Schools want pupils to build an aircraft themselves, fly it, and then program it. We supply class sets to schools through tenders that are priced afresh every year. We need a small camera quadcopter with a twin-stick remote, built up from pieces that fit the toy bricks already in the classroom. Pupils are ten and older, and they will hit walls and land badly. A teacher has no workshop, so broken arms, guards and propellers must be changed in class. Batteries are swapped between flights and charged on a 7.4 V balance charger, which we supply to suit the pack.

It flies indoors, in dry rooms at 10 to 35 °C. The complete kit should cost about €45 ex works. The maker moulds small plastic parts and assembles electronics. Its moulds take four slides at most, and assembly is by hand.

| Need | Target or limit |
|---|---|
| Volume | 20,000 kits a year |
| Flying mass, without add-ons | at most 140 g |
| Remote with its battery | at most 150 g |
| Storage tray, aircraft ready to fly | 240 × 210 × 65 mm |
| Add-on load, anywhere on top | 20 g |
| Hover without add-ons | 0.18 h at 24 W |
| Battery | 7.4 V nominal |
| Forward camera view clear of the rotors | at least 65° across |
| Drift into a flat wall at 0.5 m/s | blades stay off the wall |
| Arm, guard or propeller change | no tools |
| Bare cells | out of reach without a tool |
| Emergency off | cuts all power without software |
| Brick studs | 4.8 mm across, 1.8 high, 8.0 pitch |
| Brick pin holes | 4.8 mm, 8.0 pitch, counterbored 6.2 × 0.8 |

---

**What each rotor must lift**

1. I budget 126 g for the aircraft: 28 g of motors, 40 g of battery and 58 g for the rest. With the add-on it is 146 g, or 36.5 g a rotor. The worst place for the 20 g is a front corner stud, 29.7 mm forward and 12 mm aside. That adds 20 × 29.7 / 96 / 2 = 3.1 g and 20 × 12 / 112.6 / 2 = 1.1 g, so one rotor lifts 41 g.

2. I estimate 33 g of thrust at 1.8 mN·m and 16,000 rpm. Scaled up, 41 g needs 2.2 mN·m, against 2.3 rated and 3.3 peak. At the full 140 g it would need 2.4, so I hold the mass well below the limit.

**Propellers between the power limit and the tray**

3. The propellers are 75 mm. For equal thrust, power goes with 1/diameter, so 55 mm ones would take 24 × 75 / 55 = 33 W. With 100 mm ones, even touching discs need 100 + 100 + 13 mm for the rails, which is 213 mm against 210.

4. The motors are 10 × 20 mm brushed coreless ones that drive the propellers directly. Brushless motors would last longer, but each needs a speed controller, where a brushed one needs little more than a transistor and a diode. The €45 decides this.

5. Hover takes 0.18 × 24 = 4.3 Wh. Two 600 mAh cells in series give 7.4 V and 4.4 Wh. Larger cells would leave a reserve, but would eat into the motors' small margin. At 24 / 7.4 = 3.2 A these will give less than rated, so the hover will probably fall short: would the buyer take a shorter one?

**Keeping the rotors out of the picture**

6. The motor diagonal is 148 mm. In a square, the blade discs would leave the lens only 59° of clear view. I move the rotors apart sideways, to 112.6 mm across and 96 mm fore and aft, which opens this to 74°. The tips pass about 5 mm from the camera head.

**Arms that pupils can build and replace**

7. A one-piece frame would be cheaper, but one broken arm would scrap it and there would be nothing to build. Each arm is a five-hole ABS beam, 8 × 7.8 mm, pinned under a lug of the base and a lug of the motor mount by four acetal friction pins. All four arms are alike but for the motor's hand, so each moulded piece needs one mould.

8. Flight hardly loads the beam. At its middle hole, 60 g of full thrust gives 0.59 N × 26.7 mm / 24.5 mm³ = 0.6 MPa. Landing on one foot decides: the same section reaches 40 MPa at about 30 N, 32 mm out.

9. A trough under the beam carries the motor's two 0.8 mm leads and ends in the landing foot. Loose leads would hang where pupils grip the arm.

10. The motor is pushed between three ribs that are 0.1 mm tight on its diameter. The mount is PC-ABS because the can runs warm.

11. The propellers are unfilled PA6, which bends on a touch and fills the 0.65 mm tips. Three flats at the bore's far end grip the shaft, 0.08 mm tight, over 1.5 mm; the rest of the bore guides it with 0.06 mm of play. Flats three times as long would hold about 50 mN·m, but would need about 70 N to pull off and bring out the motor, which is pushed in with about 30 N. These should let go at 70 / 3 = 23 N and still hold 50 / 3 = 17 mN·m, far above the motor's 3.3.

**Guards within the mass budget**

12. Closed rings round all four rotors would need about 1,080 mm of rail. One open rail along each flank needs about 550 mm in all and saves some 4 g. In plan it stands 4.7 mm or more outside the tips, but about 3 mm below them. Each PA6 guard snaps round two motor mounts, and one shape serves both sides.

**One shell with four slides**

13. The base is an ABS tray with a top shell that joins deck and camera head. The shell uses all four permitted slides: two for the side pin holes, one for the hood and one for the battery window. A separate head would need another mould and a joint.

14. The boards and their wires stay with the tray. The flight board sits in silicone grommets on brass spacers, so the screws clamp the spacers and not the board. The camera and battery-contact boards stand upright in the nose. A USB port in one flank is there for the pupils' programs; the software for them isn't shown yet.

**Battery changes and shutdown**

15. The pack slides in from the tail. Two runners guide it, a snout finds the head's window, and a sprung tongue latches it. At about 7 N/mm, a 0.7 mm lift and a 49° face, it lets go at 7 × 0.7 × tan 49° = 6 N before friction.

16. Four motors draw 4 × 1.8 = 7.2 A at full throttle. The pack connector has two 6 A blades a pole, and the cells are rated 12 A.

17. A slide switch under the belly works a transistor in the battery rail, so it needs no software. The small switch doesn't carry the motor current.

**The remote**

18. One board carries two bought stick units with their own springs and potentiometers, the keys, switches and lamps. Separate boards would add wiring by hand. One 1,000 mAh cell keeps the mass down, behind a door with two screws. Shells are 1.8 mm ABS.

**Making**

- ABS mouldings: shells, lens ring, battery case, beams, feet, and the remote's housing, bezels, stick ends and antenna sleeve.
- Other mouldings: PC-ABS mounts; PA6 guards and propellers; acetal pins and stick balls; clear PC keys, lever, slider and lamp panel.
- Most moulded walls are drafted, and gates sit on free faces.
- The press fits need moulds held to about 0.02 mm.
- The five boards are etched and reflowed; sockets and switches with pins are soldered afterwards. Foam pads and the antenna cover are die cut.
- Motors, cells, camera, flow sensor, sticks, switches, connectors, grommets, spacers and 19 screws are bought.

**Assembly and service**

1. Solder the battery leads between contact and flight boards. Fit the camera and glue in the lens ring.
2. Load the tray, plug in the video link, lower the top shell and drive six screws from below.
3. Solder the cell tabs to the pack board, lay both in the case and weld it.
4. Pin the beam and mount, push in the motor, and close the foot over its leads.
5. Press the arms on from below and plug in the motors.
6. Snap on the guards, press on the propellers by hand of turn, and slide in the battery.
7. In the remote's top shell, fit bezels, lamp panel and antenna, then the board with its controls. Close it, press on the stick ends, and fit cell and door.

For repair, a side's two propellers pull off, then its guard, then its arms, once their motors are unplugged. With the pack out, six screws free the top shell, which carries no wire.

**Check against the brief**

| Target | Verdict |
|---|---|
| 20,000 a year | Not shown: moulding suits it and repeated pieces share moulds, but cavities for 16 × 20,000 = 320,000 pins and the hours of hand assembly have to be worked out |
| Flying mass 140 g | To be weighed; budgeted at 126 g |
| Remote 150 g | About 135 g estimated; to be weighed |
| Tray 240 × 210 × 65 | Met, 209 × 184 × 56 mm over guards and studs |
| 20 g anywhere on top | Thrust to be tested; 2.2 of 2.3 mN·m at the worst stud |
| 0.18 h at 24 W | Probably missed, to be tested; it drains 97 % of the rated capacity |
| 7.4 V | Met, 2 × 3.7 V; the pack's keyed socket has a middle tap for the balance charger, which must be matched to it |
| 65° clear view | Met, about 74°; the 88° lens may show blade tips at its edges |
| Wall at 0.5 m/s | To be tested |
| Change without tools | To be tested: all three are pressed or snapped on, and a propeller should let go at 23 N, before its motor at about 30 N, but the pull-off forces are only estimated |
| Bare cells | Met: welded pack, screwed door |
| Off without software | Missed: the belly switch does it, but only within reach of the aircraft; a stop from the remote needs software |
| Brick sizes | Met; but the base's side holes are only 6.1 mm deep, where a beam's shoulder lies at 7.0, so a pin snapped into one has about 0.9 mm of end play; their sleeves must reach that much further in |
| €45 | Not costed; brushed motors, shared arm pieces and one guard mould serve it, but parts, moulds and labour have to be priced before release |
| 10 to 35 °C, dry rooms | To be tested: the cells give less at 10 °C, and the motors run hottest at 35 °C |

Weak spots, and what must change:

- A harder knock can bend the low rail into the blades, and a narrow object can pass between the two rails at the nose. So can a finger: the blades must be tried on a dummy one, and thickened and rounded if they cut. Blunter blades take more torque, so thrust and hover must then be tested again. The guards need stiffer struts and a bar across the nose that spares the picture, to be worked out within the mass before release.
- Between the propeller's 23 N and its motor's 30 N lie only 7 N, and both are estimates. Pupils therefore hold the can, which stands 7.8 mm out of its mount, while they pull the propeller off.
- More than about 30 N on one foot can bend a beam for good, if its pins hold that long: the beam levers on the base lug's tip and pulls the innermost pin with up to 30 × 36 / 12 = 90 N. That hold has to be tested, and so has the force of a bad landing; if it bends the beam, a stronger plastic is needed.
- The emergency switch is reached from below, under turning blades. The remote's stop key must also open the battery transistor, through a second radio link without software at either end, coded for each kit so that it stops no other aircraft in the class; its mass and price have to be worked out.

The model below has no second link, stiffer struts, nose bar, deeper side holes or blunter blades yet. It isn't released until the second link works, the guards and side holes are changed, the pupils' software runs, moulds, labour and price are worked out, the propellers let go by hand and leave their motors in, the dummy finger stays whole, the other tests named above are passed, and the hover lasts 0.18 h or the buyer has accepted less.

design.py (build123d, millimetres) builds the pieces and their assembly, and ends with product, the parts list, where each made piece names the folder of its shop programs. Its other words: bodies: what moves as one, the first standing still; joins: how the copies of a body hold; joints: a tree, each at 0 in the pose drawn; holds_by: the pair that keeps a setting, or hand, or load; cables: drawn only; order: each copy with the way it comes from, and how far; show: about six seconds of the product at work; yearly: how many are made in a year; spec: the ratings, loads, sizes and flows of such a product; drives: what moves each axis; tools: tool points with their payload; balances: it walks, flies, swims or balances. Part 1 of 3:

FILE: design.py
"""Brick-built teaching quadcopter and its twin-stick remote."""
import functools
import math
from bisect import bisect
from itertools import accumulate

from build123d import *


DRAFT, WINDOW_DRAFT = 1.0, 4.0
UP = (Align.CENTER, Align.CENTER, Align.MIN)
DOWN = (Align.CENTER, Align.CENTER, Align.MAX)
CUT = Mode.SUBTRACT
SIDES = (1, -1)

# Toy-brick system: studs, pin holes and beams
PITCH = 8.0
STUD_D, STUD_H, STUD_BORE = 4.8, 1.8, 2.6
PIN_HOLE, PIN_SINK_D, PIN_SINK = 4.8, 6.2, 0.8
BEAM_W, BEAM_H, BEAM_HOLES = 8.0, 7.8, 5
PIN_D, PIN_BORE, PIN_COLLAR, PIN_L, PIN_SLOT, BARB = 4.84, 3.1, 5.9, 15.5, 6.4, 0.3
PIN_FLAT = 2.55  # from the axis to the flat on the collar

# Rotors and arms; an arm's own +x points outward from its motor's axis
ROTOR_X, ROTOR_Y, ARM_ANGLE = 56.3, 48.0, 20.0
FIRST_HOLE = 10.7
ARM_HOLES = [-FIRST_HOLE - k * PITCH for k in range(BEAM_HOLES)]
FOOT_H, TROUGH_H, TROUGH_W, TROUGH_WALL, TROUGH_END_D = 10.4, 3.2, 8.8, 1.1, 13.2
BEAM_Z = FOOT_H + TROUGH_H
LUG_Z = BEAM_Z + BEAM_H
SEAM_Z = LUG_Z + BEAM_H
MOTOR_D, MOTOR_L, MOTOR_Z = 10.0, 20.0, 17.0
SHAFT_D, SHAFT_L = 1.5, 6.5
SOCKET_D, SOCKET_BORE, SOCKET_GRIP = 12.5, 10.1, 9.9
RIB_Z, CATCH_ANGLE, CATCH_W, CATCH_H = 25.0, 65.0, 2.4, 2.8
LEAD_D, LEAD_SLOT = 0.8, 2.0
FOOT_STUD_D, FOOT_STUD_H, SPIGOT_D, LEAD_LANE = 3.14, 5.0, 9.5, 2.3
PROP_D, PROP_Z, HUB_D, HUB_H, HUB_BORE, HUB_GRIP, HUB_GRIP_L = 75.0, 37.6, 6.2, 8.7, 1.56, 1.42, 1.5
# Blade stations: radius, leading edge, trailing edge, height of the pitch line, pitch angle, thickness
BLADE = [(2, 1.8, -1.8, 3.9, 28, 1.7), (5, 2.8, -3.6, 3.9, 27, 1.45), (9, 3.6, -6.2, 4.1, 24, 1.2), (14, 3.9, -6.8, 4.3, 20, 1.05),
         (20, 3.6, -5.6, 4.4, 16, 0.9), (27, 3.0, -4.0, 4.6, 13, 0.75), (33, 2.4, -3.1, 4.7, 11, 0.7), (PROP_D / 2, 1.4, -3.0, 4.8, 10, 0.65)]
# Aerofoil behind its round nose: share of the chord, and share of the thickness there
AEROFOIL = [(0.03, 0.55), (0.12, 0.9), (0.35, 1.0), (0.6, 0.94)]
# Blades of clear, unfilled nylon; they keep the least wall that fills as far as a short wedge at the trailing edge
BLADE_CAMBER, BLADE_WALL, BLADE_LAND, BLADE_TAIL = 0.04, 0.6, 0.25, 0.8

# Guard
RAIL = [(45, -91.2), (86.5, -91.2), (104.9, -46), (88.5, -16)]
RAIL_Z, RAIL_H, RAIL_W, RAIL_BEND = 34.0, 4.6, 1.7, 11.0
CLIP_WALL, CLIP_H, CLIP_WRAP = 1.4, 9.6, 125.0
STRUT_AIM, STRUT_SPREAD, STRUT_W, STRUT_H, STRUT_SLOPE, STRUT_ROOT = 27.0, 45.0, 2.2, 3.0, 36.0, 5.0
BRACE_R, BRACE_BULGE = 17.0, 5.0

# Base and camera head
WALL, FLOOR = 1.1, 1.0
CORNER_R = 0.5  # inside corners of the base and the battery case
NOSE_Y, TAIL_Y, BASE_HALF, NOSE_HALF, SHOULDER_Y = -38.0, 36.5, 20.0, 18.0, -23.0
NOSE_TAPER = (BASE_HALF - NOSE_HALF) / (SHOULDER_Y - NOSE_Y)
DECK_Z, ROOF_Z, HEAD_HALF, HEAD_BACK = 36.6, 54.0, 14.9, -17.5
STUD_Y = -29.7
SIDE_HOLE_Y = [STUD_Y + (1.5 + k) * PITCH for k in range(5)]
SIDE_HOLE_Z, SIDE_TUBE_X = 32.9, 13.9
LENS_Z, LENS_RING_D, LENS_RING_T, LENS_D = 41.7, 13.2, 1.0, 6.0
LENS_SEAT_Y = NOSE_Y + 0.9
LENS_HOLE = 9.4  # behind the ring
HOOD_W, HOOD_H, HOOD_L = 23.0, 20.8, 2.6
CAMERA_W, CAMERA_BASE, CAMERA_L = 8.0, 2.9, 4.8
GUIDE_X, GUIDE_Y, GUIDE_LIP_Y = 14.9, 24.3, 30.0
USB_Y, PORT_Z, MODULE_Y = 0.5, 25.2, (-25.2, 24.7)
SIDE_RING_D, SIDE_POCKET_H, SEAM_W = 7.3, 5.4, 0.4
FLIGHT_Z, FLIGHT_T, FLIGHT_HALF, FLIGHT_FRONT, FLIGHT_REAR = 26.8, 1.0, 18.5, -28.7, 28.4
USB_RELIEF = 0.45  # from the flight board's edge to the edge line of its USB socket
BOARD_SCREWS = [(s * 7.5, y) for y in (-15.5, 22.5) for s in SIDES]
TAIL_SCREWS = [(s * 7.5, 31.3) for s in SIDES]
SCREW_SEAT_Z, GROMMET_D, GROMMET_HOLE, GROMMET_LIP = 24.4, 5.2, 3.6, 1.2
SPACER_D, SPACER_BORE, SPACER_L = 2.5, 1.8, 3.0
SPACER_Z = FLIGHT_Z + (FLIGHT_T - SPACER_L) / 2
# The motor sockets lie midway between two side holes, so that their tails clear the sleeves
MOTOR_SOCKET_X, MOTOR_SOCKET_Y = 14.5, (SIDE_HOLE_Y[0] + PITCH / 2, SIDE_HOLE_Y[-1] - PITCH / 2)
PH_PITCH, PH_OFFSET, PH_TAIL, PH_DRILL = 2.0, 0.55, 3.4, 0.75  # JST PH pins
MAIN_SWITCH_Y, MAIN_TRAVEL, MAIN_KNOB = -14.5, 2.0, 1.5  # under the belly
FLOW_Y, BARO_AT, LAMP_AT = 12.0, (8.0, 4.0), (-7.0, 3.0)
VIDEO_Y, VIDEO_T, VIDEO_Z, VIDEO_TOP, VIDEO_FOOT_HALF = -30.1, 0.8, LUG_Z + FLOOR, 48.0, 11.6
VIDEO_PRONG_X, VIDEO_LINK_Y, FLEX_Y = (10.6, 8.4), -11.3, -11.5  # front and rear prongs, mouths of the link and flex sockets
CONTACT_Y, CONTACT_T, CONTACT_Z, CONTACT_TOP, FORK_X, FORK_DEPTH = -25.8, 1.0, 35.0, 46.5, 4.9, 3.0
SLOT_HALF, SLOT_Z, FLIGHT_NOTCH_Y, FLIGHT_NOTCH_HALF = 13.1, 39.0, -21.0, 6.2
POWER_LEAD_X, POWER_LEAD_Y, CONTACT_LEAD, POWER_LEAD_D = 10.2, -21.6, (2.2, -5.4), 1.3
FLIGHT_AERIAL, VIDEO_AERIAL, THIN_WIRE, FOIL = (0.0, 25.0), (9.5, 4.2), 0.6, 0.2

# Battery
PACK_FRONT, PACK_REAR, PACK_HALF, PACK_SEAM, PACK_WALL = -17.4, 34.6, 14.7, 42.6, 1.1
GROOVE_Z, GROOVE_H, GROOVE_X = 37.7, 1.7, 13.5
LATCH_Y, LATCH_H, LATCH_W, LATCH_L, LATCH_T = 32.2, 0.7, 7.6, 14.0, 1.6
RUNNER_X, RUNNER_W, RUNNER_H, RUNNER_PLAY = 11.0, 1.2, 0.8, 0.15
SNOUT_W, SNOUT_H, SNOUT_L, SNOUT_PLAY, LEAD_IN = 18.0, 8.0, 6.0, 0.2, 0.7
CELL_W, CELL_L, CELL_T, CELL_Y = 24.0, 42.0, 7.0, 9.5
PACK_BOARD_Y, PACK_BOARD_T, PACK_BOARD_W, PACK_BOARD_H = -16.0, 1.0, 24.4, 15.0
# Blade battery connector, 2 mm pitch: plus, plus, key, middle tap, thermistor, minus, minus
CONNECTOR_W, CONNECTOR_H, CONNECTOR_PITCH, CONNECTOR_KEY = 15.0, 5.0, 2.0, 2
CONTACT_XS = [(3 - k) * CONNECTOR_PITCH for k in range(7) if k != CONNECTOR_KEY]
# The upper cell lies turned over, so that the two tabs of the middle joint are on the same side
TAB_X, TAB_W, TAB_ZS = 7.0, 3.0, [DECK_Z + PACK_WALL + (k + 0.5) * CELL_T for k in range(2)]

# Remote, in its own frame: origin midway between the stick bezels, +y toward the antenna, +z along the sticks
REMOTE_AT, REMOTE_YAW, REMOTE_TILT = (12.5, -221.2, 49.6), 9.0, 8.0
SHELL = 1.8
SHELL_CORNER_R = SHELL / 2  # inside corners of the battery bay
# Control rows from the middle to a grip's tip: inner x, y, outer x, y, crown, belly, fullness of crown and belly (inner, outer)
HULL = [(0, -42.5, 0, 29, 14, 20.5, 3, 7, 2.6, 6), (10, -42.5, 22, 29, 14, 20.5, 3, 7, 2.6, 6), (18, -42.5, 44, 30, 14, 21, 3, 7, 2.7, 5),
        (25, -42.5, 58, 23, 14, 22, 3, 6, 2.9, 4), (30, -42.5, 62, 5, 13.5, 24, 3, 4, 3, 2.5), (35, -43, 69, -14, 13, 27, 3, 2.7, 3, 2.1),
        (42, -48, 73, -33, 14, 29.5, 3, 2.5, 2.9, 2.1), (48, -55, 74, -48, 15, 29, 3, 2.7, 2.7, 2.1), (52, -64, 72, -60, 15.5, 21, 3, 2.8, 2.5, 2.1),
        (56, -71, 68, -69, 12, 11, 2.7, 2.7, 2.2, 2.1), (63, -72, 63, -72, 0, 0, 2.7, 2.7, 2.2, 2.1)]
SPLIT_Z, GRIP_DROOP, SIDE_DROOP, LAP = -14.4, 21.0, 7.5, 1.2
STICK_X, PIVOT_Z, BALL_R, STICK_TILT = 39.5, -12.0, 12.6, 25.0
BEZEL_D, BEZEL_SEAT_Z, BEZEL_SKIRT_D = 31.6, -1.2, 29.0
BEZEL_FOOT_Z, BEZEL_PAD_R = -5.5, 12.6
STICK_STEM_D, STICK_END_Z, STICK_END_H = 4.0, 1.8, 15.2
KEY_FRONT, KEY_BACK, KEY_W, KEY_FRONT_HALF, KEY_BACK_HALF = -39.0, -27.0, 11.8, 25.5, 19.5
KEY_SWITCHES = [(x, -31.0) for x in (-17.0, -5.9, 5.9, 17.0)]
KEY_TRAVEL, KEY_SKIRT_Z, PLUNGER, ACTUATOR = 0.25, -8.0, 2.4, 2.0
MODE_Y, MODE_TRAVEL, MODE_FLANGE_Z = -7.2, 2.0, -5.7
POWER_X, POWER_Y, POWER_TRAVEL, PORT_X, PORT_W = -20.0, -36.9, 2.0, 9.6, 8.6
RADIO_FRONT, PORT_TONGUE = -39.8, 0.9
PANEL_FRONT, PANEL_REAR, PANEL_Z, PANEL_T = 9.0, 26.5, -3.6, 1.4
LAMPS = [(x, 20.0) for x in (-10.2, -3.4, 3.4, 10.2)] + [(x, 13.6) for x in (-3.4, 3.4)]
BEEPER_AT = (-29.0, -27.5)
ANTENNA_Z, ANTENNA_W, ANTENNA_T, ANTENNA_TIP, ANTENNA_NECK = -10.4, 9.5, 4.0, 109.0, 7.0
# The antenna's tang reaches between the light pipes to a screw midway between their two rows
TANG_HALF, TANG_EYE_D, TANG_SEAT_Z = 2.1, 6.8, -13.7
TANG_Y, TANG_WAIST_Y = (LAMPS[0][1] + LAMPS[-1][1]) / 2, LAMPS[0][1] + 1
COVER_W, COVER_L, COVER_T, COVER_R, COVER_Y = 7.2, 77.6, 1.0, 2.2, 68.8
RADIO_Z, RADIO_T = -17.2, 1.6  # top of the remote's board
RADIO_SCREWS = [(s * x, y) for x, y in ((20, -17), (25.5, 18)) for s in SIDES]
SHELL_SCREWS = [(s * x, y, z) for x, y, z in ((48.5, 17.5, -20), (45, -31, -22), (59, -51, -30)) for s in SIDES]
BAY_HALF, BAY_FRONT, BAY_REAR, BAY_Z = 42.0, -22.0, 23.0, -47.1
DOOR_W, DOOR_L, DOOR_T, DOOR_SCREW_X = 78.0, 37.0, 1.6, 34.5
REMOTE_SCREW_D, REMOTE_SCREW_L, DOOR_HEAD_D = 2.2, 8.0, 3.8
BAY_Y = (BAY_FRONT + BAY_REAR) / 2
CELL_X, REMOTE_AERIAL, COAX_D = -7.2, (17.0, 13.0), 0.8
REMOTE_CELL, CELL_ROOM = (43.0, 30.5, 8.0), (58.0, 31.6, 9.4)  # 803040 with its protection board
CELL_SOCKET_X, CELL_WINDOW_Y, CELL_PADS = 23.5, 9.5, [(20.4, 2.0), (20.4, -1.0)]


def level(z):
    return Plane.XY.offset(z)


def facing_front(y):
    """A plane at y that looks toward -y, with x across and z up."""
    return Plane.XZ.offset(-y)


def polar(r, angle):
    return Vector(r * math.cos(math.radians(angle)), r * math.sin(math.radians(angle)))


def turned(*profile):
    """A solid of revolution about z from (radius, z) corners."""
    with BuildPart() as solid:
        with BuildSketch(Plane.XZ):
            Polygon(*profile, align=None)
        revolve(axis=Axis.Z)
    return solid.part


def tapered(outline, z0, z1, draft=DRAFT):
    """An outline raised or sunk from z0 to z1, narrowing by the draft."""
    with BuildPart() as solid:
        with BuildSketch(Plane((0, 0, 0), (1, 0, 0), (0, 0, 1))):
            add(outline)
        extrude(amount=abs(z1 - z0), taper=draft)
    return (solid.part if z1 > z0 else solid.part.mirror(Plane.XY)).moved(Pos(0, 0, z0))


def hollow(outline, z0, z1, r):
    """A drafted room from its mouth at z0 to its floor or ceiling at z1, which meets the walls in a radius."""
    with BuildPart() as room:
        add(tapered(outline, z0, z1))
        fillet(room.faces().sort_by(Axis.Z)[-1 if z1 > z0 else 0].edges(), r)
    return room.part


def oblong(w, l, r=0.0, at=(0, 0)):
    with BuildSketch() as outline:
        with Locations(at):
            RectangleRounded(w, l, r) if r else Rectangle(w, l)
    return outline.sketch


def figure(corners, r=0.0):
    with BuildSketch() as outline:
        Polygon(*corners, align=None)
        if r:
            fillet(outline.vertices(), r)
    face = outline.sketch.face()
    return face if face.normal_at().Z > 0 else -face


def both_sides(half):
    """A symmetric outline's corners from those of its +x half."""
    return [*half, *((-x, y) for x, y in reversed(half))]


def pin_hole():
    """Toy-brick pin hole through a beam from z = 0 up, counterbored at both ends and drafted from the middle."""
    r, sink, top = PIN_HOLE / 2, PIN_SINK_D / 2, BEAM_H - PIN_SINK
    return turned((0, 0), (sink, 0), (sink - 0.02, PIN_SINK), (r + 0.035, PIN_SINK), (r, BEAM_H / 2), (r + 0.035, top), (sink - 0.02, top), (sink, BEAM_H), (0, BEAM_H))


def waist_pockets():
    with BuildPart() as pockets:
        for s in SIDES:
            corner = figure(both_sides([(0.4, s * 1.6), (1.2, s * (BEAM_W / 2 - 1.0))]))
            add([tapered(corner, 0, 2.4), tapered(corner, BEAM_H, BEAM_H - 2.4)])
    return pockets.part


def stud():
    """Hollow toy-brick stud on z = 0, rooted in the roof below it."""
    r = STUD_D / 2
    return turned((0, -0.9), (r, -0.9), (r, STUD_H - 0.15), (r - 0.15, STUD_H), (STUD_BORE / 2, STUD_H), (STUD_BORE / 2, 0), (0, 0))


def stud_places(rows):
    return [((k - 1.5) * PITCH, STUD_Y + row * PITCH, ROOF_Z) for row in rows for k in range(4)]


# Front left, front right, rear right, rear left
CORNERS = [(1, -1), (-1, -1), (-1, 1), (1, 1)]
ARMS = [Pos(sx * ROTOR_X, sy * ROTOR_Y) * Rot(0, 0, sy * (ARM_ANGLE if sx > 0 else 180 - ARM_ANGLE)) for sx, sy in CORNERS]


# ---------------------------------------------------------------- arms

def make_beam():
    with BuildPart() as beam:
        with BuildSketch():
            SlotCenterToCenter((BEAM_HOLES - 1) * PITCH, BEAM_W)
        extrude(amount=BEAM_H, taper=0.6)
        with GridLocations(PITCH, 0, BEAM_HOLES, 1):
            add(pin_hole(), mode=CUT)
        with GridLocations(PITCH, 0, BEAM_HOLES - 1, 1):
            add(waist_pockets(), mode=CUT)
    return beam.part


def barbs():
    """Two barbs for a pin hole's upper counterbore. They are oval, so that they pass as their legs close, and ramped, so that they let go."""
    r, shoulder = PIN_HOLE / 2, BEAM_H - PIN_SINK
    with BuildPart() as lips:
        add(turned((1.8, shoulder - 0.15), (r - 0.1, shoulder - 0.15), (r + BARB, shoulder + 0.25), (r + BARB, shoulder + 0.3), (r - 0.15, PIN_L / 2), (1.8, PIN_L / 2)))
        with BuildSketch():
            Ellipse(r - 0.05, r + BARB + 0.03)
        extrude(amount=BEAM_H, mode=Mode.INTERSECT)
    return lips.part


def make_pin():
    r, end = PIN_D / 2, PIN_L / 2
    half = [(PIN_COLLAR / 2, 0.7), (r, 0.7), (r, end - 0.3), (r - 0.25, end), (PIN_BORE / 2, end)]
    with BuildPart() as pin:
        add(turned(*half, *((x, -z) for x, z in reversed(half))))
        add([barbs(), barbs().mirror(Plane.XY)])
        with Locations((0, 0, end), (0, 0, -end)):
            Box(PIN_COLLAR, 1.1, 2 * PIN_SLOT, mode=CUT)
        # a flat on the collar keeps the gate's mark clear of the counterbore
        with Locations((0, PIN_FLAT, 0)):
            Box(PIN_COLLAR, 1, 2, align=(Align.CENTER, Align.MIN, Align.CENTER), mode=CUT)
    return pin.part


def make_motor_mount():
    r, bore = SOCKET_D / 2, SOCKET_BORE / 2
    with BuildPart() as mount:
        with BuildSketch(level(LUG_Z)):
            with Locations((ARM_HOLES[1] / 2, 0)):
                SlotCenterToCenter(-ARM_HOLES[1], BEAM_W)
        extrude(amount=BEAM_H, taper=0.6)
        add(turned((0, BEAM_Z), (r - 0.09, BEAM_Z), (r, LUG_Z), (r - 0.08, SEAM_Z - 0.15), (r - 0.2, SEAM_Z), (0, SEAM_Z)))
        # ribs that keep the guard's clip down, and catches for its windows
        with Locations((0, 0, RIB_Z)), PolarLocations(r, 2, 90):
            add(tapered(oblong(1.4, 2.6, 0.3), 0, SEAM_Z - RIB_Z))
        with Locations((0, 0, LUG_Z)), PolarLocations(r, 2, -CATCH_ANGLE, 2 * CATCH_ANGLE, endpoint=True):
            add(tapered(oblong(1.2, CATCH_W), 0, -CATCH_H))
        # motor seat with lead-in and shoulder; the trough's spigot enters from below
        add(turned((0, BEAM_Z), (bore + 0.2, BEAM_Z), (bore - 0.08, BEAM_Z + 0.3), (bore - 0.11, MOTOR_Z - 1), (3.8, MOTOR_Z - 1), (3.75, MOTOR_Z), (bore, MOTOR_Z),
                   (bore + 0.11, SEAM_Z - 0.3), (bore + 0.16, SEAM_Z), (0, SEAM_Z)), mode=CUT)
        # three straight V ribs with a lead-in grip the can; the wall springs between them, and a thumb seats the motor with about 30 N
        with BuildSketch(level(SEAM_Z - 1.7)) as ribs:
            with PolarLocations(SOCKET_GRIP / 2 + 0.5, 3):
                RegularPolygon(0.5, 4)
        extrude(amount=MOTOR_Z - SEAM_Z + 1.7)
        extrude(ribs.sketch, amount=1.2, taper=11)
        with Locations([(x, 0, LUG_Z) for x in ARM_HOLES[:2]]):
            add(pin_hole(), mode=CUT)
        with Locations((ARM_HOLES[0] - PITCH / 2, 0, LUG_Z)):
            add(waist_pockets(), mode=CUT)
    return mount.part


def trough_outline(inset):
    with BuildSketch() as outline:
        with Locations((ARM_HOLES[-1] / 2, 0)):
            SlotCenterToCenter(-ARM_HOLES[-1], TROUGH_W - 2 * inset)
        Circle(TROUGH_END_D / 2 - inset)
        fillet(outline.vertices().filter_by_position(Axis.X, -8, -1), 3 + inset)
    return outline.sketch


def make_foot():
    """The lead trough under a beam, with the landing foot at its outer end."""
    r, floor, spigot = TROUGH_END_D / 2, FOOT_H + TROUGH_WALL, SPIGOT_D / 2
    with BuildPart() as blade:
        add(turned((r - 1.6, 0), (r - 0.6, 0), (r - 0.4, 0.4), (r - 0.15, floor), (r - 2.1, floor)))
        with BuildSketch(Plane.XZ):
            with BuildLine():
                FilletPolyline((r, 0), (4.3, 0), (2.9, FOOT_H - 1.8), (-1, FOOT_H + 0.3), radius=1.2)
                Polyline((-1, FOOT_H + 0.3), (-1, floor), (r, floor), (r, 0))
            make_face()
        extrude(amount=r + 1, both=True, mode=Mode.INTERSECT)
    with BuildPart() as foot:
        add(tapered(trough_outline(0), BEAM_Z, FOOT_H))
        add(blade.part)
        add(tapered(trough_outline(TROUGH_WALL), BEAM_Z, floor), mode=CUT)
        # split peg that snaps into the beam's middle hole; the leads pass through its slot
        add(tapered(oblong(6, TROUGH_W - TROUGH_WALL, at=(ARM_HOLES[2], 0)), floor, BEAM_Z))
        with Locations((ARM_HOLES[2], 0, BEAM_Z)):
            add([turned((0, 0), (PIN_HOLE / 2, 0), (PIN_HOLE / 2 - 0.07, PIN_L / 2 - 0.3), (PIN_HOLE / 2 - 0.25, PIN_L / 2), (0, PIN_L / 2)), barbs()])
        # spigot in the motor socket, with 0.4 of play: the two pegs alone locate the trough, and the spigot bears only in a knock
        add(turned((3.5, floor), (r - 0.5, floor), (r - 0.5, BEAM_Z), (spigot, BEAM_Z), (spigot, BEAM_Z + 1.7), (spigot - 0.2, BEAM_Z + 2), (3.6, BEAM_Z + 2)))
        add(tapered(oblong(-2 * ARM_HOLES[2], LEAD_SLOT, at=(ARM_HOLES[2], 0)), LUG_Z, floor, 0.6), mode=CUT)
        add(tapered(oblong(r, 2 * LEAD_LANE + LEAD_D + 0.2, at=(-r / 2, 0)), MOTOR_Z, floor, 0.6), mode=CUT)
        # second peg, pressed into the outermost pin's bore: it takes a knock on the foot, and a lead passes on each side of it
        stud_r, stud_top = FOOT_STUD_D / 2, BEAM_Z + FOOT_STUD_H
        with Locations((ARM_HOLES[0], 0)):
            add(turned((0, floor), (stud_r + 0.02, floor), (stud_r, BEAM_Z), (stud_r - 0.01, stud_top - 0.5), (stud_r - 0.35, stud_top), (0, stud_top)))
    return foot.part


def blade_line(station, y):
    """Height of a blade's camber line."""
    _, lead, trail, height, pitch, _ = station
    along = (y - trail) / (lead - trail)
    return height + y * math.tan(math.radians(pitch)) + 4 * BLADE_CAMBER * (lead - trail) * along * (1 - along)


def make_propeller_ccw():
    with BuildPart() as blade:
        for station in BLADE:
            radius, lead, trail, *_, thick = station
            with BuildSketch(Plane.YZ.offset(radius)):
                with BuildLine():
                    half = [*((lead + along * (trail - lead), share * thick / 2) for along, share in AEROFOIL), (trail + BLADE_TAIL, BLADE_WALL / 2)]
                    profile = [*reversed(half), (lead, 0), *((y, -t) for y, t in half)]
                    back = Spline([(y, blade_line(station, y) + t) for y, t in profile])
                    Polyline(back @ 0, *((trail, blade_line(station, trail) + s * BLADE_LAND / 2) for s in SIDES), back @ 1)
                make_face()
        loft()
    with BuildPart() as propeller:
        with BuildSketch(Plane.XZ) as hub:
            Polygon((0, 0), (HUB_D / 2 - 0.05, 0), (HUB_D / 2, 3.9), (HUB_D / 2 - 0.06, HUB_H), (0, HUB_H), align=None)
            fillet(hub.vertices().group_by(Axis.Y)[-1].sort_by(Axis.X)[-1], 2.2)
        revolve(axis=Axis.Z)
        with PolarLocations(0, 2):
            add(blade.part)
        # bore for the motor shaft, with a lead-in and, at its far end, three flats that are 0.08 tight over 1.5: they bear on a third of the
        # shaft's round, hold by about 23 N and 17 mN m, so that the propeller comes off before its motor, and press the hub's ring with 12 MPa
        depth = MOTOR_Z + MOTOR_L + SHAFT_L - PROP_Z
        add(turned((0, 0), (HUB_BORE / 2 + 0.3, 0), (HUB_BORE / 2, 0.3), (HUB_BORE / 2, depth), (0, depth)), mode=CUT)
        with BuildSketch(level(depth - 0.2 - HUB_GRIP_L)) as flats:
            with PolarLocations(HUB_GRIP / 2 + 0.3, 3):
                Rectangle(0.6, 0.9)
        extrude(amount=HUB_GRIP_L + 0.4)
        extrude(flats.sketch, amount=-0.6, taper=8)
    return propeller.part


def make_propeller_cw():
    with BuildPart() as propeller:
        add(make_propeller_ccw().mirror(Plane.XZ))
    return propeller.part


def rail_path():
    with BuildLine() as path:
        FilletPolyline(*RAIL, *((x, -y) for x, y in reversed(RAIL)), radius=RAIL_BEND)
    return path.wire()


STRUTS = Pos(ROTOR_X, -ROTOR_Y) * Rot(0, 0, -STRUT_AIM)


def strut_plane():
    """The sloping plane on which a corner's two struts and their brace lie."""
    return Plane(STRUTS * Pos(STRUT_ROOT, 0, BEAM_Z) * Rot(0, -STRUT_SLOPE, 0))


def clip_windows():
    """The windows of the front left clip, each with its own x along the way that it is cored."""
    return [Pos((ARMS[0] * Rot(0, 0, s * CATCH_ANGLE) * Pos(SOCKET_D / 2 + 0.25, 0, LUG_Z - CATCH_H / 2)).position) * Rot(0, 0, turn) for s, turn in ((-1, -90), (1, 180))]


def make_guard():
    r, stretch = SOCKET_D / 2 + 0.02, 1 / math.cos(math.radians(STRUT_SLOPE))
    with BuildPart() as clip:
        with BuildSketch(Plane.XZ.rotated((0, 0, -CLIP_WRAP))):
            Polygon((r - 0.08, BEAM_Z), (r + CLIP_WALL + 0.1, BEAM_Z), (r + CLIP_WALL - 0.05, BEAM_Z + CLIP_H - 0.4), (r + CLIP_WALL - 0.4, BEAM_Z + CLIP_H),
                    (r + 0.3, BEAM_Z + CLIP_H), (r + 0.02, BEAM_Z + CLIP_H - 0.3), align=None)
        revolve(axis=Axis.Z, revolution_arc=2 * CLIP_WRAP)
        with PolarLocations(r + 1.05, 2, -CLIP_WRAP, 2 * CLIP_WRAP, endpoint=True):
            add(turned((0, BEAM_Z), (1.0, BEAM_Z), (0.85, BEAM_Z + CLIP_H - 0.9), (0.4, BEAM_Z + CLIP_H - 0.3), (0, BEAM_Z + CLIP_H - 0.3)))

    def on_slope(radius, angle, aside=0.0):
        p = polar(radius, angle) + polar(aside, angle + 90)
        return ((p.X - STRUT_ROOT) * stretch, p.Y)

    # two struts and the bowed brace between them, all on one slope and narrower on top
    with BuildPart() as frame:
        for s in SIDES:
            for lift, half in ((0, STRUT_W / 2), (STRUT_H, STRUT_W / 2 - 0.3)):
                with BuildSketch(Plane(Pos(0, 0, lift) * strut_plane().location)):
                    Polygon(*(on_slope(radius, s * STRUT_SPREAD, k * half) for radius, k in ((r + 0.4, -1), (50, -1), (50, 1), (r + 0.4, 1))), align=None)
            loft()
        for lift, half in ((0, 0.95), (STRUT_H - 0.7, 0.65)):
            with BuildSketch(Plane(Pos(0, 0, lift) * strut_plane().location)):
                with BuildLine():
                    crown = polar(BRACE_R, STRUT_SPREAD).X + BRACE_BULGE
                    bows = [ThreePointArc(on_slope(BRACE_R + k * half, -STRUT_SPREAD), on_slope(crown + 0.8 * k * half, 0), on_slope(BRACE_R + k * half, STRUT_SPREAD)) for k in SIDES]
                    for end in (0, 1):
                        Line(bows[0] @ end, bows[1] @ end)
                make_face()
        loft()
    with BuildPart() as corner:
        add(frame.part)
        add(tapered(figure([(RAIL[0][0], 0), *((x + dx, y + dy) for (x, y), (dx, dy) in zip(RAIL, ((0, -0.6), (0, -0.6), (0.7, 0), (0.7, 0))))]), BEAM_Z, RAIL_Z + 2, 0), mode=Mode.INTERSECT)
        add(clip.part.moved(ARMS[0]))
        with Locations(clip_windows()):
            Box(6, CATCH_W + 0.3, CATCH_H + 0.1, mode=CUT)
    with BuildPart() as guard:
        with BuildSketch(Plane.YZ.offset(RAIL[0][0])) as bar:
            with Locations((RAIL[0][1], RAIL_Z)):
                Trapezoid(RAIL_W, RAIL_H, 90 - DRAFT, align=(Align.CENTER, Align.MIN))
            fillet(bar.vertices().group_by(Axis.Y)[-1], 0.65)
        sweep(path=rail_path().moved(Pos(0, 0, RAIL_Z)))
        # rounded rail ends
        with BuildSketch(Plane.XZ):
            with Locations((RAIL[0][0], RAIL_Z + RAIL_H)):
                Rectangle(7, 7)
            with Locations((RAIL[0][0] + 3.6, RAIL_Z + RAIL_H - 3.55)):
                Circle(3.65, mode=CUT)
        extrude(amount=100, both=True, mode=CUT)
        add([corner.part, corner.part.mirror(Plane.XZ)])
    return guard.part


# ---------------------------------------------------------------- base, head and battery

def base_outline(inset=0.0):
    with BuildSketch() as outline:
        Polygon(*both_sides([(NOSE_HALF, NOSE_Y), (BASE_HALF, SHOULDER_Y), (BASE_HALF, TAIL_Y)]), align=None)
        for y, r in ((NOSE_Y, 4.5), (SHOULDER_Y, 20), (TAIL_Y, 3)):
            fillet(outline.vertices().filter_by_position(Axis.Y, y - 0.01, y + 0.01), r)
        if inset:
            offset(amount=-inset)
    return outline.sketch


def side_ports():
    """Side, y, width and height of each opening in the tray's flanks."""
    return [(1, USB_Y, 8.0, 4.0), *((s, y, 5.2, 3.8) for s in SIDES for y in MODULE_Y)]


def motor_sockets():
    return [(sx * MOTOR_SOCKET_X, MOTOR_SOCKET_Y[sy > 0]) for sx, sy in CORNERS]


def motor_pins():
    """Each motor socket's plus pin and switched pin."""
    return [[(x - PH_OFFSET, y + s * PH_PITCH / 2) for s in SIDES] for x, y in motor_sockets()]


def make_base_tray():
    floor, boss_top = LUG_Z + FLOOR, SPACER_Z
    with BuildSketch() as lug, Locations((ARM_HOLES[3] - PITCH / 2, 0)):
        SlotCenterToCenter(PITCH, BEAM_W)
    with BuildSketch() as root, Locations((ARM_HOLES[3] - PITCH / 2, 0)):
        SlotCenterToCenter(PITCH, BEAM_W + 0.24)
    with BuildPart() as lug_roots:
        with Locations(ARMS):
            add(tapered(root.sketch, floor, SEAM_Z, 0.6))
        add(tapered(base_outline(WALL / 2), SEAM_Z, LUG_Z), mode=Mode.INTERSECT)
    with BuildPart() as tray:
        add(tapered(base_outline(), SEAM_Z, LUG_Z))
        add(hollow(base_outline(WALL), SEAM_Z, floor, CORNER_R), mode=CUT)
        # the lugs take a knock on an arm, so they meet the wall in a radius
        with Locations(ARMS):
            add(tapered(lug.sketch, SEAM_Z, LUG_Z, 0.6))
        fillet([e for e in tray.edges(Select.NEW) if e.bounding_box().size.Z > BEAM_H - FLOOR / 2], CORNER_R)
        add(lug_roots.part)
        with Locations(ARMS), Locations([(x, 0, LUG_Z) for x in ARM_HOLES[3:]]):
            add(pin_hole(), mode=CUT)
        with Locations(ARMS), Locations((ARM_HOLES[3] - PITCH / 2, 0, LUG_Z)):
            add(waist_pockets(), mode=CUT)
        # screw wells under the board's grommets and the tail bosses
        with Locations(BOARD_SCREWS + TAIL_SCREWS):
            add(turned((0, floor), (2.85, floor), (2.75, boss_top), (0, boss_top)))
        fillet(tray.edges(Select.LAST).filter_by(GeomType.CIRCLE).group_by(Axis.Z)[0], CORNER_R)
        with Locations(TAIL_SCREWS):
            add(turned((0, boss_top), (2.1, boss_top), (2.0, SEAM_Z), (0, SEAM_Z)))
        with Locations(BOARD_SCREWS + TAIL_SCREWS):
            add(turned((0, LUG_Z), (1.85, LUG_Z), (1.8, SCREW_SEAT_Z), (0.95, SCREW_SEAT_Z), (0.95, SEAM_Z), (0, SEAM_Z)), mode=CUT)
        # the contact board stands in two forks and the video board between four prongs, so that all wiring stays in the tray
        for s in SIDES:
            fork = (s * FORK_X, CONTACT_Y - CONTACT_T / 2)
            add(tapered(oblong(1.5, 3.5, at=fork), floor, CONTACT_Z + FORK_DEPTH, 0.6))
            add(tapered(oblong(3, CONTACT_T + 0.14, at=fork), CONTACT_Z + FORK_DEPTH, CONTACT_Z, 0.6), mode=CUT)
            for x, y in zip(VIDEO_PRONG_X, (VIDEO_Y - VIDEO_T - 0.57, VIDEO_Y + 0.57)):
                add(tapered(oblong(1.6, 1.1, at=(s * x, y)), floor, SEAM_Z, 0.55))
        # tongues that locate the top shell
        for x, y, way in ((-5, NOSE_Y, 1), (5, NOSE_Y, 1), (0, TAIL_Y, -1)):
            add(tapered(oblong(1.1, 2.0, at=(x, y + way * (WALL + 0.7))), floor, SEAM_Z, 0.6))
            add(tapered(oblong(0.95, 1.4, at=(x, y + way * (WALL + 0.85))), SEAM_Z, SEAM_Z + 1.5, 3))
        for side, y, width, height in side_ports():
            with Locations((side * BASE_HALF, y, PORT_Z)):
                Box(6, width, height, mode=CUT)
        # floor openings: motor plugs, main switch, flow sensor, status lamp and vents
        with BuildSketch(level(LUG_Z)):
            with Locations(motor_sockets()):
                RectangleRounded(5.7, 7.1, 0.5)
            with Locations((0, MAIN_SWITCH_Y)):
                RectangleRounded(MAIN_KNOB + 0.8, MAIN_KNOB + MAIN_TRAVEL + 0.8, 0.3)
            with Locations((0, FLOW_Y)):
                Circle(3)
            with Locations(LAMP_AT):
                Circle(1)
            with Locations((0, -22)), GridLocations(3, 0, 5, 1):
                SlotOverall(5, 1.4, rotation=90)
        extrude(amount=FLOOR, mode=CUT)
    return tray.part


def head_block(inset):
    length = HEAD_BACK - NOSE_Y
    with BuildPart() as head:
        add(tapered(oblong(2 * (HEAD_HALF - inset), length - 2 * inset, at=(0, NOSE_Y + length / 2)), SEAM_Z, ROOF_Z - inset))
        fillet(head.edges().group_by(Axis.Z)[-1].sort_by(Axis.Y)[0], 3.0 - inset)
        flanks = head.faces().sort_by(Axis.X)
        if not inset:
            fillet([e for f in (flanks[0], flanks[-1]) for e in f.edges() if e.center().Z > SEAM_Z + 1 and e.center().Y < HEAD_BACK - 2], 1.2)
        else:
            fillet([e for f in (flanks[0], flanks[-1], head.faces().sort_by(Axis.Y)[-1]) for e in f.edges() if e.center().Z > SEAM_Z + 1], CORNER_R)
    return head.part


def hood():
    with BuildPart() as shade:
        for y, grow in ((NOSE_Y + 1.5, 3.2), (NOSE_Y + 0.3, 3.0), (NOSE_Y - 0.6, 0.8), (NOSE_Y - HOOD_L, 0)):
            with BuildSketch(facing_front(y)):
                with Locations((0, LENS_Z)):
                    RectangleRounded(HOOD_W + grow, HOOD_H + grow / 2, 4.5 + grow / 2)
        loft(ruled=True)
        for y, shrink in ((NOSE_Y + 0.6, 4.8), (NOSE_Y - HOOD_L, 2.2)):
            with BuildSketch(facing_front(y)):
                with Locations((0, LENS_Z)):
                    RectangleRounded(HOOD_W - shrink, HOOD_H - shrink, 4.5 - shrink / 2)
        loft(mode=CUT)
        # the cheeks are scooped back, and the brow stands out furthest
        with Locations((0, NOSE_Y - 1.4 - 45, LENS_Z - 1.5)):
            Cylinder(45, 40, rotation=(0, 90, 0), mode=CUT)
    return shade.part


def snout_window():
    # the head's window for the battery's snout, with a lead-in all round
    with BuildPart() as window:
        for y, grow in ((HEAD_BACK - 1.6, 0), (HEAD_BACK - 0.2 - LEAD_IN, 0), (HEAD_BACK - 0.1, LEAD_IN + 0.1)):
            with BuildSketch(facing_front(y)):
                with Locations((0, PACK_SEAM)):
                    Rectangle(SNOUT_W + 2 * (SNOUT_PLAY + grow), SNOUT_H + 2 * (SNOUT_PLAY + grow))
        loft(ruled=True)
    return window.part


def guide_lip(s):
    # lip of a battery guide, with a lead-in below and at the side
    front, rear, low, high = GUIDE_LIP_Y - 2.5, GUIDE_LIP_Y + 2.5, GROOVE_Z + 0.1, GROOVE_Z + GROOVE_H - 0.2
    with BuildPart() as lip:
        with BuildSketch(Plane.YZ.offset(s * GUIDE_X)):
            Polygon((front, low), (rear - 1.5, low), (rear, low + 0.5), (rear, high), (front, high), align=None)
        extrude(amount=-s * 1.2)
        add(tapered(figure([(s * (GUIDE_X - x), y) for x, y in ((0, front), (1.2, front), (1.2, rear - 1.5), (0.5, rear), (0, rear))]), low, high, 0), mode=Mode.INTERSECT)
    return lip.part


def make_top_shell():
    """Deck and camera head in one moulding."""
    ceiling, channel, latch_root = DECK_Z - WALL, RUNNER_W / 2 + RUNNER_PLAY, LATCH_Y + 1.5 - LATCH_L
    board_slots = ((VIDEO_Y - VIDEO_T - 0.1, VIDEO_Y + 0.1, VIDEO_TOP), (CONTACT_Y - CONTACT_T - 0.1, CONTACT_Y + 0.1, CONTACT_TOP))
    with BuildPart() as deck:
        add(tapered(base_outline(), SEAM_Z, DECK_Z))
        fillet(deck.edges().group_by(Axis.Z)[-1], 0.5)
    # sleeves of the side holes
    with BuildPart() as sleeves:
        with BuildSketch(Plane.YZ):
            with Locations([(y, SIDE_HOLE_Z) for y in SIDE_HOLE_Y]):
                Circle(3.38)
                Trapezoid(6.8, 3, 91, align=(Align.CENTER, Align.MIN))
        extrude(amount=BASE_HALF, both=True)
        add(tapered(oblong(2 * SIDE_TUBE_X + 0.24, 80), SEAM_Z, DECK_Z), mode=CUT)
    with BuildPart() as room:
        add(hollow(base_outline(WALL), SEAM_Z, ceiling, CORNER_R))
        # the nose's wall runs straight on up into the head
        add(tapered(oblong(2 * (HEAD_HALF - WALL), 6, at=(0, NOSE_Y + WALL + 3)), SEAM_Z, ceiling))
        add(head_block(WALL))
        add(sleeves.part, mode=CUT)
        # screw bosses
        with Locations(BOARD_SCREWS + TAIL_SCREWS):
            add(turned((0, SEAM_Z), (1.9, SEAM_Z), (2.0, DECK_Z), (0, DECK_Z)), mode=CUT)
        # thicker wall behind the lens seat
        add(tapered(oblong(16, 2, at=(0, LENS_SEAT_Y + 0.1)), ROOF_Z, LENS_Z - 8, 0.5), mode=CUT)
        for s in SIDES:
            # rails that come down over the video and contact boards, and stops above their top edges
            for front, rear, top in board_slots:
                for y in (front - 0.5, rear + 0.5):
                    add(tapered(oblong(4, 1.0, at=(s * (SLOT_HALF + 0.8), y)), ROOF_Z, SLOT_Z, 0.5), mode=CUT)
                add(tapered(oblong(3, rear - front + 1, at=(s * (SLOT_HALF + 0.8), (front + rear) / 2)), ROOF_Z, top + 0.2, 0.5), mode=CUT)
            # backing of the runner's channel and of the pockets between the side holes
            add(tapered(oblong(2 * (channel + 1), TAIL_Y - HEAD_BACK, at=(s * RUNNER_X, (TAIL_Y + HEAD_BACK) / 2)), ceiling, ceiling - RUNNER_H), mode=CUT)
            add(tapered(oblong(4, 4 * PITCH, at=(s * BASE_HALF, SIDE_HOLE_Y[2])), DECK_Z, SEAM_Z), mode=CUT)
        # lead-ins of the rails
        for front, rear, _ in board_slots:
            with BuildSketch(Plane.YZ):
                Polygon((front - 0.45, SLOT_Z), (rear + 0.45, SLOT_Z), (rear, SLOT_Z + 1.5), (front, SLOT_Z + 1.5), align=None)
            extrude(amount=SLOT_HALF + 0.5, both=True)
        # the latch tongue is thicker than the deck
        add(tapered(oblong(LATCH_W + 1, LATCH_L + 4.5, at=(0, latch_root + LATCH_L / 2 - 1.75)), ceiling, DECK_Z - LATCH_T, 10), mode=CUT)
    with BuildPart() as shell:
        add([deck.part, head_block(0), hood()])
        add(room.part, mode=CUT)
        with Locations(BOARD_SCREWS):
            add(turned((0, SPACER_Z + SPACER_L), (1.88, SPACER_Z + SPACER_L), (1.9, SEAM_Z), (0, SEAM_Z)))
        with Locations([(x, y, ceiling) for x, y in BOARD_SCREWS + TAIL_SCREWS]):
            add(turned((0, -8), (0.73, -8), (0.65, 0), (0, 0)), mode=CUT)
        with Locations(stud_places(range(2))):
            add(stud())
        for s in SIDES:
            with Locations([Pos(s * BASE_HALF, y, SIDE_HOLE_Z) * Rot(0, -s * 90, 0) for y in SIDE_HOLE_Y]):
                add(turned((0, 0), (PIN_SINK_D / 2, 0), (PIN_SINK_D / 2, PIN_SINK), (PIN_HOLE / 2 + 0.06, PIN_SINK), (PIN_HOLE / 2, BASE_HALF - SIDE_TUBE_X), (0, BASE_HALF - SIDE_TUBE_X)), mode=CUT)
            # battery guide with its lip, formed through a window in the deck
            with BuildSketch(Plane.YZ.offset(s * GUIDE_X)) as guide:
                Polygon((GUIDE_Y, DECK_Z - 0.3), (TAIL_Y - 0.8, DECK_Z - 0.3), (TAIL_Y - 1, DECK_Z + 3.5), (GUIDE_Y + 2.4, DECK_Z + 3.5), align=None)
                fillet(guide.vertices().group_by(Axis.Y)[-1], 2)
            extrude(amount=s * 2)
            add(guide_lip(s))
            with Locations((s * (GUIDE_X - 0.6), GUIDE_LIP_Y, GROOVE_Z)):
                Box(1.2, 5, 3, align=DOWN, mode=CUT)
            # channel for the battery's runner, flared at the tail
            with Locations((s * RUNNER_X, 0)):
                add(tapered(figure(both_sides([(channel, PACK_FRONT + 0.8), (channel, TAIL_Y - 2), (channel + LEAD_IN, TAIL_Y)])), DECK_Z, DECK_Z - RUNNER_H - 0.1, 0), mode=CUT)
            # waisted pockets that leave a thin ring round each side hole
            with BuildSketch(Plane.YZ.offset(s * BASE_HALF)):
                with Locations((SIDE_HOLE_Y[2], SIDE_HOLE_Z)):
                    Rectangle(4 * PITCH, SIDE_POCKET_H)
                with Locations([(y, SIDE_HOLE_Z) for y in SIDE_HOLE_Y]):
                    Circle(SIDE_RING_D / 2, mode=CUT)
            extrude(amount=-s * PIN_SINK, mode=CUT)
            # panel seams: behind the side holes, stepped at the tail, and across the deck's shoulder
            with Locations((s * BASE_HALF, SIDE_HOLE_Y[-1] + 3.7, SEAM_Z)):
                Box(0.7, 0.5, DECK_Z - SEAM_Z, align=UP, mode=CUT)
            with Locations((s * BASE_HALF, GUIDE_Y + 5.5, DECK_Z - 1.5)):
                Box(0.7, 10, SEAM_W, mode=CUT)
            with Locations((s * BASE_HALF, GUIDE_Y + 0.5 + SEAM_W / 2, DECK_Z - 1.5)):
                Box(0.7, SEAM_W, 1.5, align=UP, mode=CUT)
            with Locations((s * BASE_HALF, SIDE_HOLE_Y[1], DECK_Z)):
                Box(2 * (BASE_HALF - GUIDE_X), SEAM_W, 0.2, align=DOWN, mode=CUT)
        # seat of the lens ring, and the hole through which the lens looks; it also clears the gate's mark on the ring's back
        with Locations(Pos(0, LENS_SEAT_Y, LENS_Z) * Rot(90, 0, 0)):
            Cylinder(LENS_RING_D / 2 + 0.05, 2, align=UP, mode=CUT)
            Cylinder(LENS_HOLE / 2, 3, mode=CUT)
        add(snout_window(), mode=CUT)
        # latch tongue under the battery: about 7 N/mm, so that the pack stays in up to a pull of 6 to 8 N
        with BuildSketch(level(DECK_Z)):
            with Locations((0, latch_root)):
                Rectangle(LATCH_W + 2, LATCH_L + 1, align=(Align.CENTER, Align.MIN))
                Rectangle(LATCH_W, LATCH_L, align=(Align.CENTER, Align.MIN), mode=CUT)
        extrude(amount=-LATCH_T, mode=CUT)
        # its tooth leads the battery in at 30 degrees and lets it go at 50
        with BuildSketch(Plane.YZ):
            Polygon((LATCH_Y - 0.8, DECK_Z), (LATCH_Y + 1.3, DECK_Z), (LATCH_Y + 0.1, DECK_Z + LATCH_H), (LATCH_Y - 0.2, DECK_Z + LATCH_H), align=None)
        extrude(amount=2.5, both=True)
    return shell.part


def make_lens_ring():
    with BuildPart() as ring:
        add(turned((LENS_D / 2 + 0.1, 0), (LENS_RING_D / 2, 0), (LENS_RING_D / 2, LENS_RING_T), (LENS_D / 2 + 0.3, LENS_RING_T)))
    return ring.part


def pack_outline(inset=0.0):
    return oblong(2 * (PACK_HALF - inset), PACK_REAR - PACK_FRONT - 2 * inset, at=(0, (PACK_FRONT + PACK_REAR) / 2))


def pack_dome(inset):
    with BuildPart() as dome:
        add(tapered(pack_outline(inset), PACK_SEAM, ROOF_Z - inset))
        fillet(dome.edges().group_by(Axis.Z)[-1].sort_by(Axis.Y)[-1], 3.6 - inset)
        if not inset:
            flanks = dome.faces().sort_by(Axis.X)
            fillet([e for f in (flanks[0], flanks[-1]) for e in f.edges() if e.center().Z > PACK_SEAM + 1 and e.center().Y > PACK_FRONT + 2], 1.0)
    return dome.part


def pack_fittings(z0):
    # from the floor or the roof to the seam: ribs behind the pack's board, a bulkhead with two slots for the tabs that keeps
    # the cells off the board, and stops behind the cells
    bulkhead_y, slot_half = CELL_Y - CELL_L / 2 - 0.7, TAB_W / 2 + 0.7
    plans = [oblong(2 * (TAB_X - slot_half), 1.2, at=(0, bulkhead_y))]
    for s in SIDES:
        plans += [oblong(3, 1.1, at=(s * (PACK_HALF - 2.0), PACK_BOARD_Y + PACK_BOARD_T + 0.65)),
                  oblong(5, 1.2, at=(s * (TAB_X + slot_half + 2.5), bulkhead_y)), oblong(1.2, 3.2, at=(s * TAB_X, CELL_Y + CELL_L / 2 + 1.9))]
    return [tapered(plan, z0, PACK_SEAM, 0.6) for plan in plans]


def snout(side):
    # upper or lower half of the snout that shrouds the socket, finds the head's window and holds the pack's front down
    half, tip, height = SNOUT_W / 2, PACK_FRONT - SNOUT_L, side * SNOUT_H / 2
    with BuildPart() as shroud:
        add(tapered(figure(both_sides([(half - LEAD_IN, tip), (half, tip + 2 * LEAD_IN), (half, PACK_FRONT + 0.6)])), PACK_SEAM, PACK_SEAM + height))
        with BuildSketch(Plane.YZ):
            with Locations((tip, PACK_SEAM + height)):
                Polygon((0, 0), (2 * LEAD_IN, 0), (0, -side * LEAD_IN), align=None)
        extrude(amount=half, both=True, mode=CUT)
    return shroud.part


def socket_room():
    with BuildPart() as room:
        with Locations((0, PACK_BOARD_Y, PACK_SEAM)):
            Box(CONNECTOR_W + 0.2, SNOUT_L + 2, CONNECTOR_H + 0.2, align=(Align.CENTER, Align.MAX, Align.CENTER))
    return room.part


def make_battery_top():
    with BuildPart() as top:
        add(pack_dome(0))
        add(pack_dome(PACK_WALL), mode=CUT)
        add(pack_fittings(ROOF_Z - PACK_WALL + 0.5))
        add(pack_dome(0), mode=Mode.INTERSECT)
        with Locations(stud_places(range(2, 8))):
            add(stud())
        add(snout(1))
        add(socket_room(), mode=CUT)
    return top.part

def make_battery_bottom():
    floor, inner = DECK_Z + PACK_WALL, PACK_HALF - PACK_WALL
    with BuildPart() as room:
        with BuildSketch(facing_front(PACK_REAR)):
            Polygon(*both_sides([(GROOVE_X - PACK_WALL, floor), (GROOVE_X - PACK_WALL + 0.05, GROOVE_Z + GROOVE_H + 0.6), (PACK_HALF, PACK_SEAM - 0.4), (PACK_HALF, PACK_SEAM)]), align=None)
        extrude(amount=PACK_REAR - PACK_FRONT)
        add(tapered(pack_outline(PACK_WALL), PACK_SEAM, floor), mode=Mode.INTERSECT)
        ends = room.faces().sort_by(Axis.Y)
        fillet([e for f in (ends[0], ends[-1], room.faces().sort_by(Axis.Z)[0]) for e in f.edges() if e.center().Z < PACK_SEAM - 0.1], CORNER_R)
    with BuildPart() as bottom:
        add(tapered(pack_outline(), PACK_SEAM, DECK_Z))
        fillet([e for e in bottom.edges() if abs(e.center().Z - (PACK_SEAM + DECK_Z) / 2) < 0.1 and e.center().Y > 0], 1.0)
        add(room.part, mode=CUT)
        add(pack_fittings(floor))
        # runners for the deck's channels, pointed at the front
        runner = figure(both_sides([(RUNNER_W / 4, PACK_FRONT + 1.5), (RUNNER_W / 2, PACK_FRONT + 3), (RUNNER_W / 2, PACK_REAR - 1.5)]))
        with Locations([(s * RUNNER_X, 0) for s in SIDES]):
            add(tapered(runner, DECK_Z, DECK_Z - RUNNER_H))
        # notch for the latch, and tongues that locate the top for welding
        with Locations((0, LATCH_Y + 0.1, floor)):
            Box(8, 3.0, LATCH_H + 0.1, align=UP)
        with Locations((0, LATCH_Y + 0.25, DECK_Z)):
            Box(5.6, 2.3, LATCH_H + 0.1, align=UP, mode=CUT)
        for s in SIDES:
            for y in (-6, 22):
                add(tapered(oblong(1.5, 6, at=(s * (inner - 0.4), y)), GROOVE_Z + GROOVE_H + 0.5, PACK_SEAM))
                add(tapered(oblong(1.0, 5, at=(s * (inner - 0.58), y)), PACK_SEAM, PACK_SEAM + 1.2))
        add(snout(-1))
        add(socket_room(), mode=CUT)
        # grooves for the deck's guides, clear from end to end
        with Locations([(s * (GROOVE_X + 1), 0, GROOVE_Z) for s in SIDES]):
            Box(2, 100, GROOVE_H, align=UP, mode=CUT)
    return bottom.part


# ---------------------------------------------------------------- remote

def seam_height(x, y):
    """The joint between the remote's shells: level in the middle, sweeping down along the grips."""
    along, across = max(0.6 * abs(x) - 0.8 * y - 46, 0), max(abs(x) - 25, 0)
    return SPLIT_Z - GRIP_DROOP * (along / 50) ** 2 - SIDE_DROOP * (across / 40) ** 2


def hull_row(u):
    """The cubic B-spline through HULL's control rows, continued by symmetry past the middle and round the tip."""
    a, b = HULL[1], HULL[-2]
    rows = [(-a[0], a[1], -a[2], *a[3:]), *HULL, *[(*b[2:4], *b[:2], -b[4], -b[5], *b[6:])] * 2]
    k, t = int(u), u % 1
    weights = ((1 - t) ** 3, 3 * t ** 3 - 6 * t * t + 4, -3 * t ** 3 + 3 * t * t + 3 * t + 1, t ** 3)
    return [sum(w * row[i] for w, row in zip(weights, rows[k:k + 4])) / 6 for i in range(len(a))]


def hull_section(u, side, inset):
    """Points of the crown (side 1) or belly (side -1) across the hull, from 2 mm beyond the seam at one edge to the same at the other."""
    row, ahead = hull_row(u), hull_row(u + 0.01)
    edges = []
    for k, way in ((0, 1), (2, -1)):
        run = Vector(ahead[k] - row[k], ahead[k + 1] - row[k + 1]).normalized()
        edges.append(Vector(row[k], row[k + 1]) + Vector(-run.Y, run.X) * way * inset)
    height, powers = (row[4], row[6:8]) if side > 0 else (row[5], row[8:10])
    height -= inset * 1.08 * min(1, height / 7)
    middle, half = (edges[0] + edges[1]) / 2, (edges[0] - edges[1]) / 2
    lean = min(0.04 * height / half.length, 0.2)
    fine = []
    for k in range(401):
        t = math.pi * (0.5 - 0.5 * math.cos(k * math.pi / 400))
        power = powers[t > math.pi / 2]
        rise = abs(math.sin(t)) ** (2 / power) if 0 < k < 400 else 0
        p = middle + half * (1 - lean * rise) * math.copysign(abs(math.cos(t)) ** (2 / power), math.cos(t))
        fine.append(Vector(p.X, p.Y, seam_height(p.X, p.Y) + side * height * rise))
    run = [0, *accumulate((b - a).length for a, b in zip(fine, fine[1:]))]
    shares = [k / 18 - 0.09 * math.sin(2 * math.pi * k / 18) for k in range(1, 18)]
    spots = [(bisect(run, share * run[-1]) - 1, share * run[-1]) for share in shares]
    arch = [fine[0], *(fine[i] + (fine[i + 1] - fine[i]) * ((s - run[i]) / (run[i + 1] - run[i])) for i, s in spots), fine[-1]]
    out = half.normalized() * 0.04
    return [arch[0] + (out + Vector(0, 0, -side)) * 2, *arch, arch[-1] - (out + Vector(0, 0, side)) * 2], [-0.03, 0, *shares, 1, 1.03]


@functools.cache
def hull(side, inset=0.0):
    """The remote's upper or lower body, lofted from one grip's tip to the other's and set in by inset."""
    stations = [k / 2 for k in range(19)] + [9.3, 9.55, 9.72, 9.85]
    right = [hull_section(u, side, inset) for u in stations]
    wires = []
    for points, shares in [([Vector(-p.X, p.Y, p.Z) for p in points], shares) for points, shares in right[:0:-1]] + right:
        a, b = points[0], points[-1]
        base = [Vector(p.X, p.Y, p.Z - side * (8 + inset)) for p in (b, a)]
        wires.append(Wire([Edge.make_spline(points, parameters=shares), *(Edge.make_line(p, q) for p, q in zip([b, *base], [*base, a]))]))
    return Solid.make_loft(wires)


@functools.cache
def under_seam(lift=0.0):
    """All that lies below the shells' joint, raised by lift."""
    xs, ys = range(-105, 106, 10), range(-100, 61, 10)
    wires = []
    for x in xs:
        line = [Vector(x, y, seam_height(x, y) + lift) for y in ys]
        corners = [line[-1], Vector(x, ys[-1], -160), Vector(x, ys[0], -160), line[0]]
        wires.append(Wire([Edge.make_spline(line, parameters=list(ys)), *(Edge.make_line(p, q) for p, q in zip(corners, corners[1:]))]))
    return Solid.make_loft(wires)


REMOTE = Pos(*REMOTE_AT) * Rot(0, 0, REMOTE_YAW) * Rot(-REMOTE_TILT, 0, 0)
STICKS = [(s * STICK_X, 0) for s in (-1, 1)]


def key_row(gap):
    """Plan of the whole row of keys, grown by gap."""
    return figure(both_sides([(KEY_FRONT_HALF + 1.6 * gap, KEY_FRONT - gap), (KEY_BACK_HALF + 0.6 * gap, KEY_BACK + gap)]), 1.4 + gap)


def panel_outline(gap, rear=PANEL_REAR):
    flare = 0.4
    return figure(both_sides([(13 + gap, PANEL_FRONT - gap), (13 + gap + flare * (rear - PANEL_FRONT), rear)]), 2 + gap)


def seam_notches():
    """Openings that both shells share: the micro-USB port and the power slider's slot."""
    with BuildPart() as notches:
        with BuildSketch(facing_front(HULL[0][1] + 4)):
            with Locations((PORT_X, RADIO_Z + 1.5)):
                RectangleRounded(PORT_W, 4.0, 0.6)
            with Locations((POWER_X + POWER_TRAVEL / 2, RADIO_Z + 2.4)):
                RectangleRounded(7 + POWER_TRAVEL, 4.7, 0.5)
        extrude(amount=6)
    return notches.part


def antenna_notch():
    # notch for the antenna's neck; its edges lean, so that the mould's halves shut on a slope
    return tapered(oblong(ANTENNA_NECK + 0.35, 5, at=(0, HULL[0][3] - 1.5)), SPLIT_Z - 1, ANTENNA_Z + ANTENNA_T / 2, WINDOW_DRAFT)
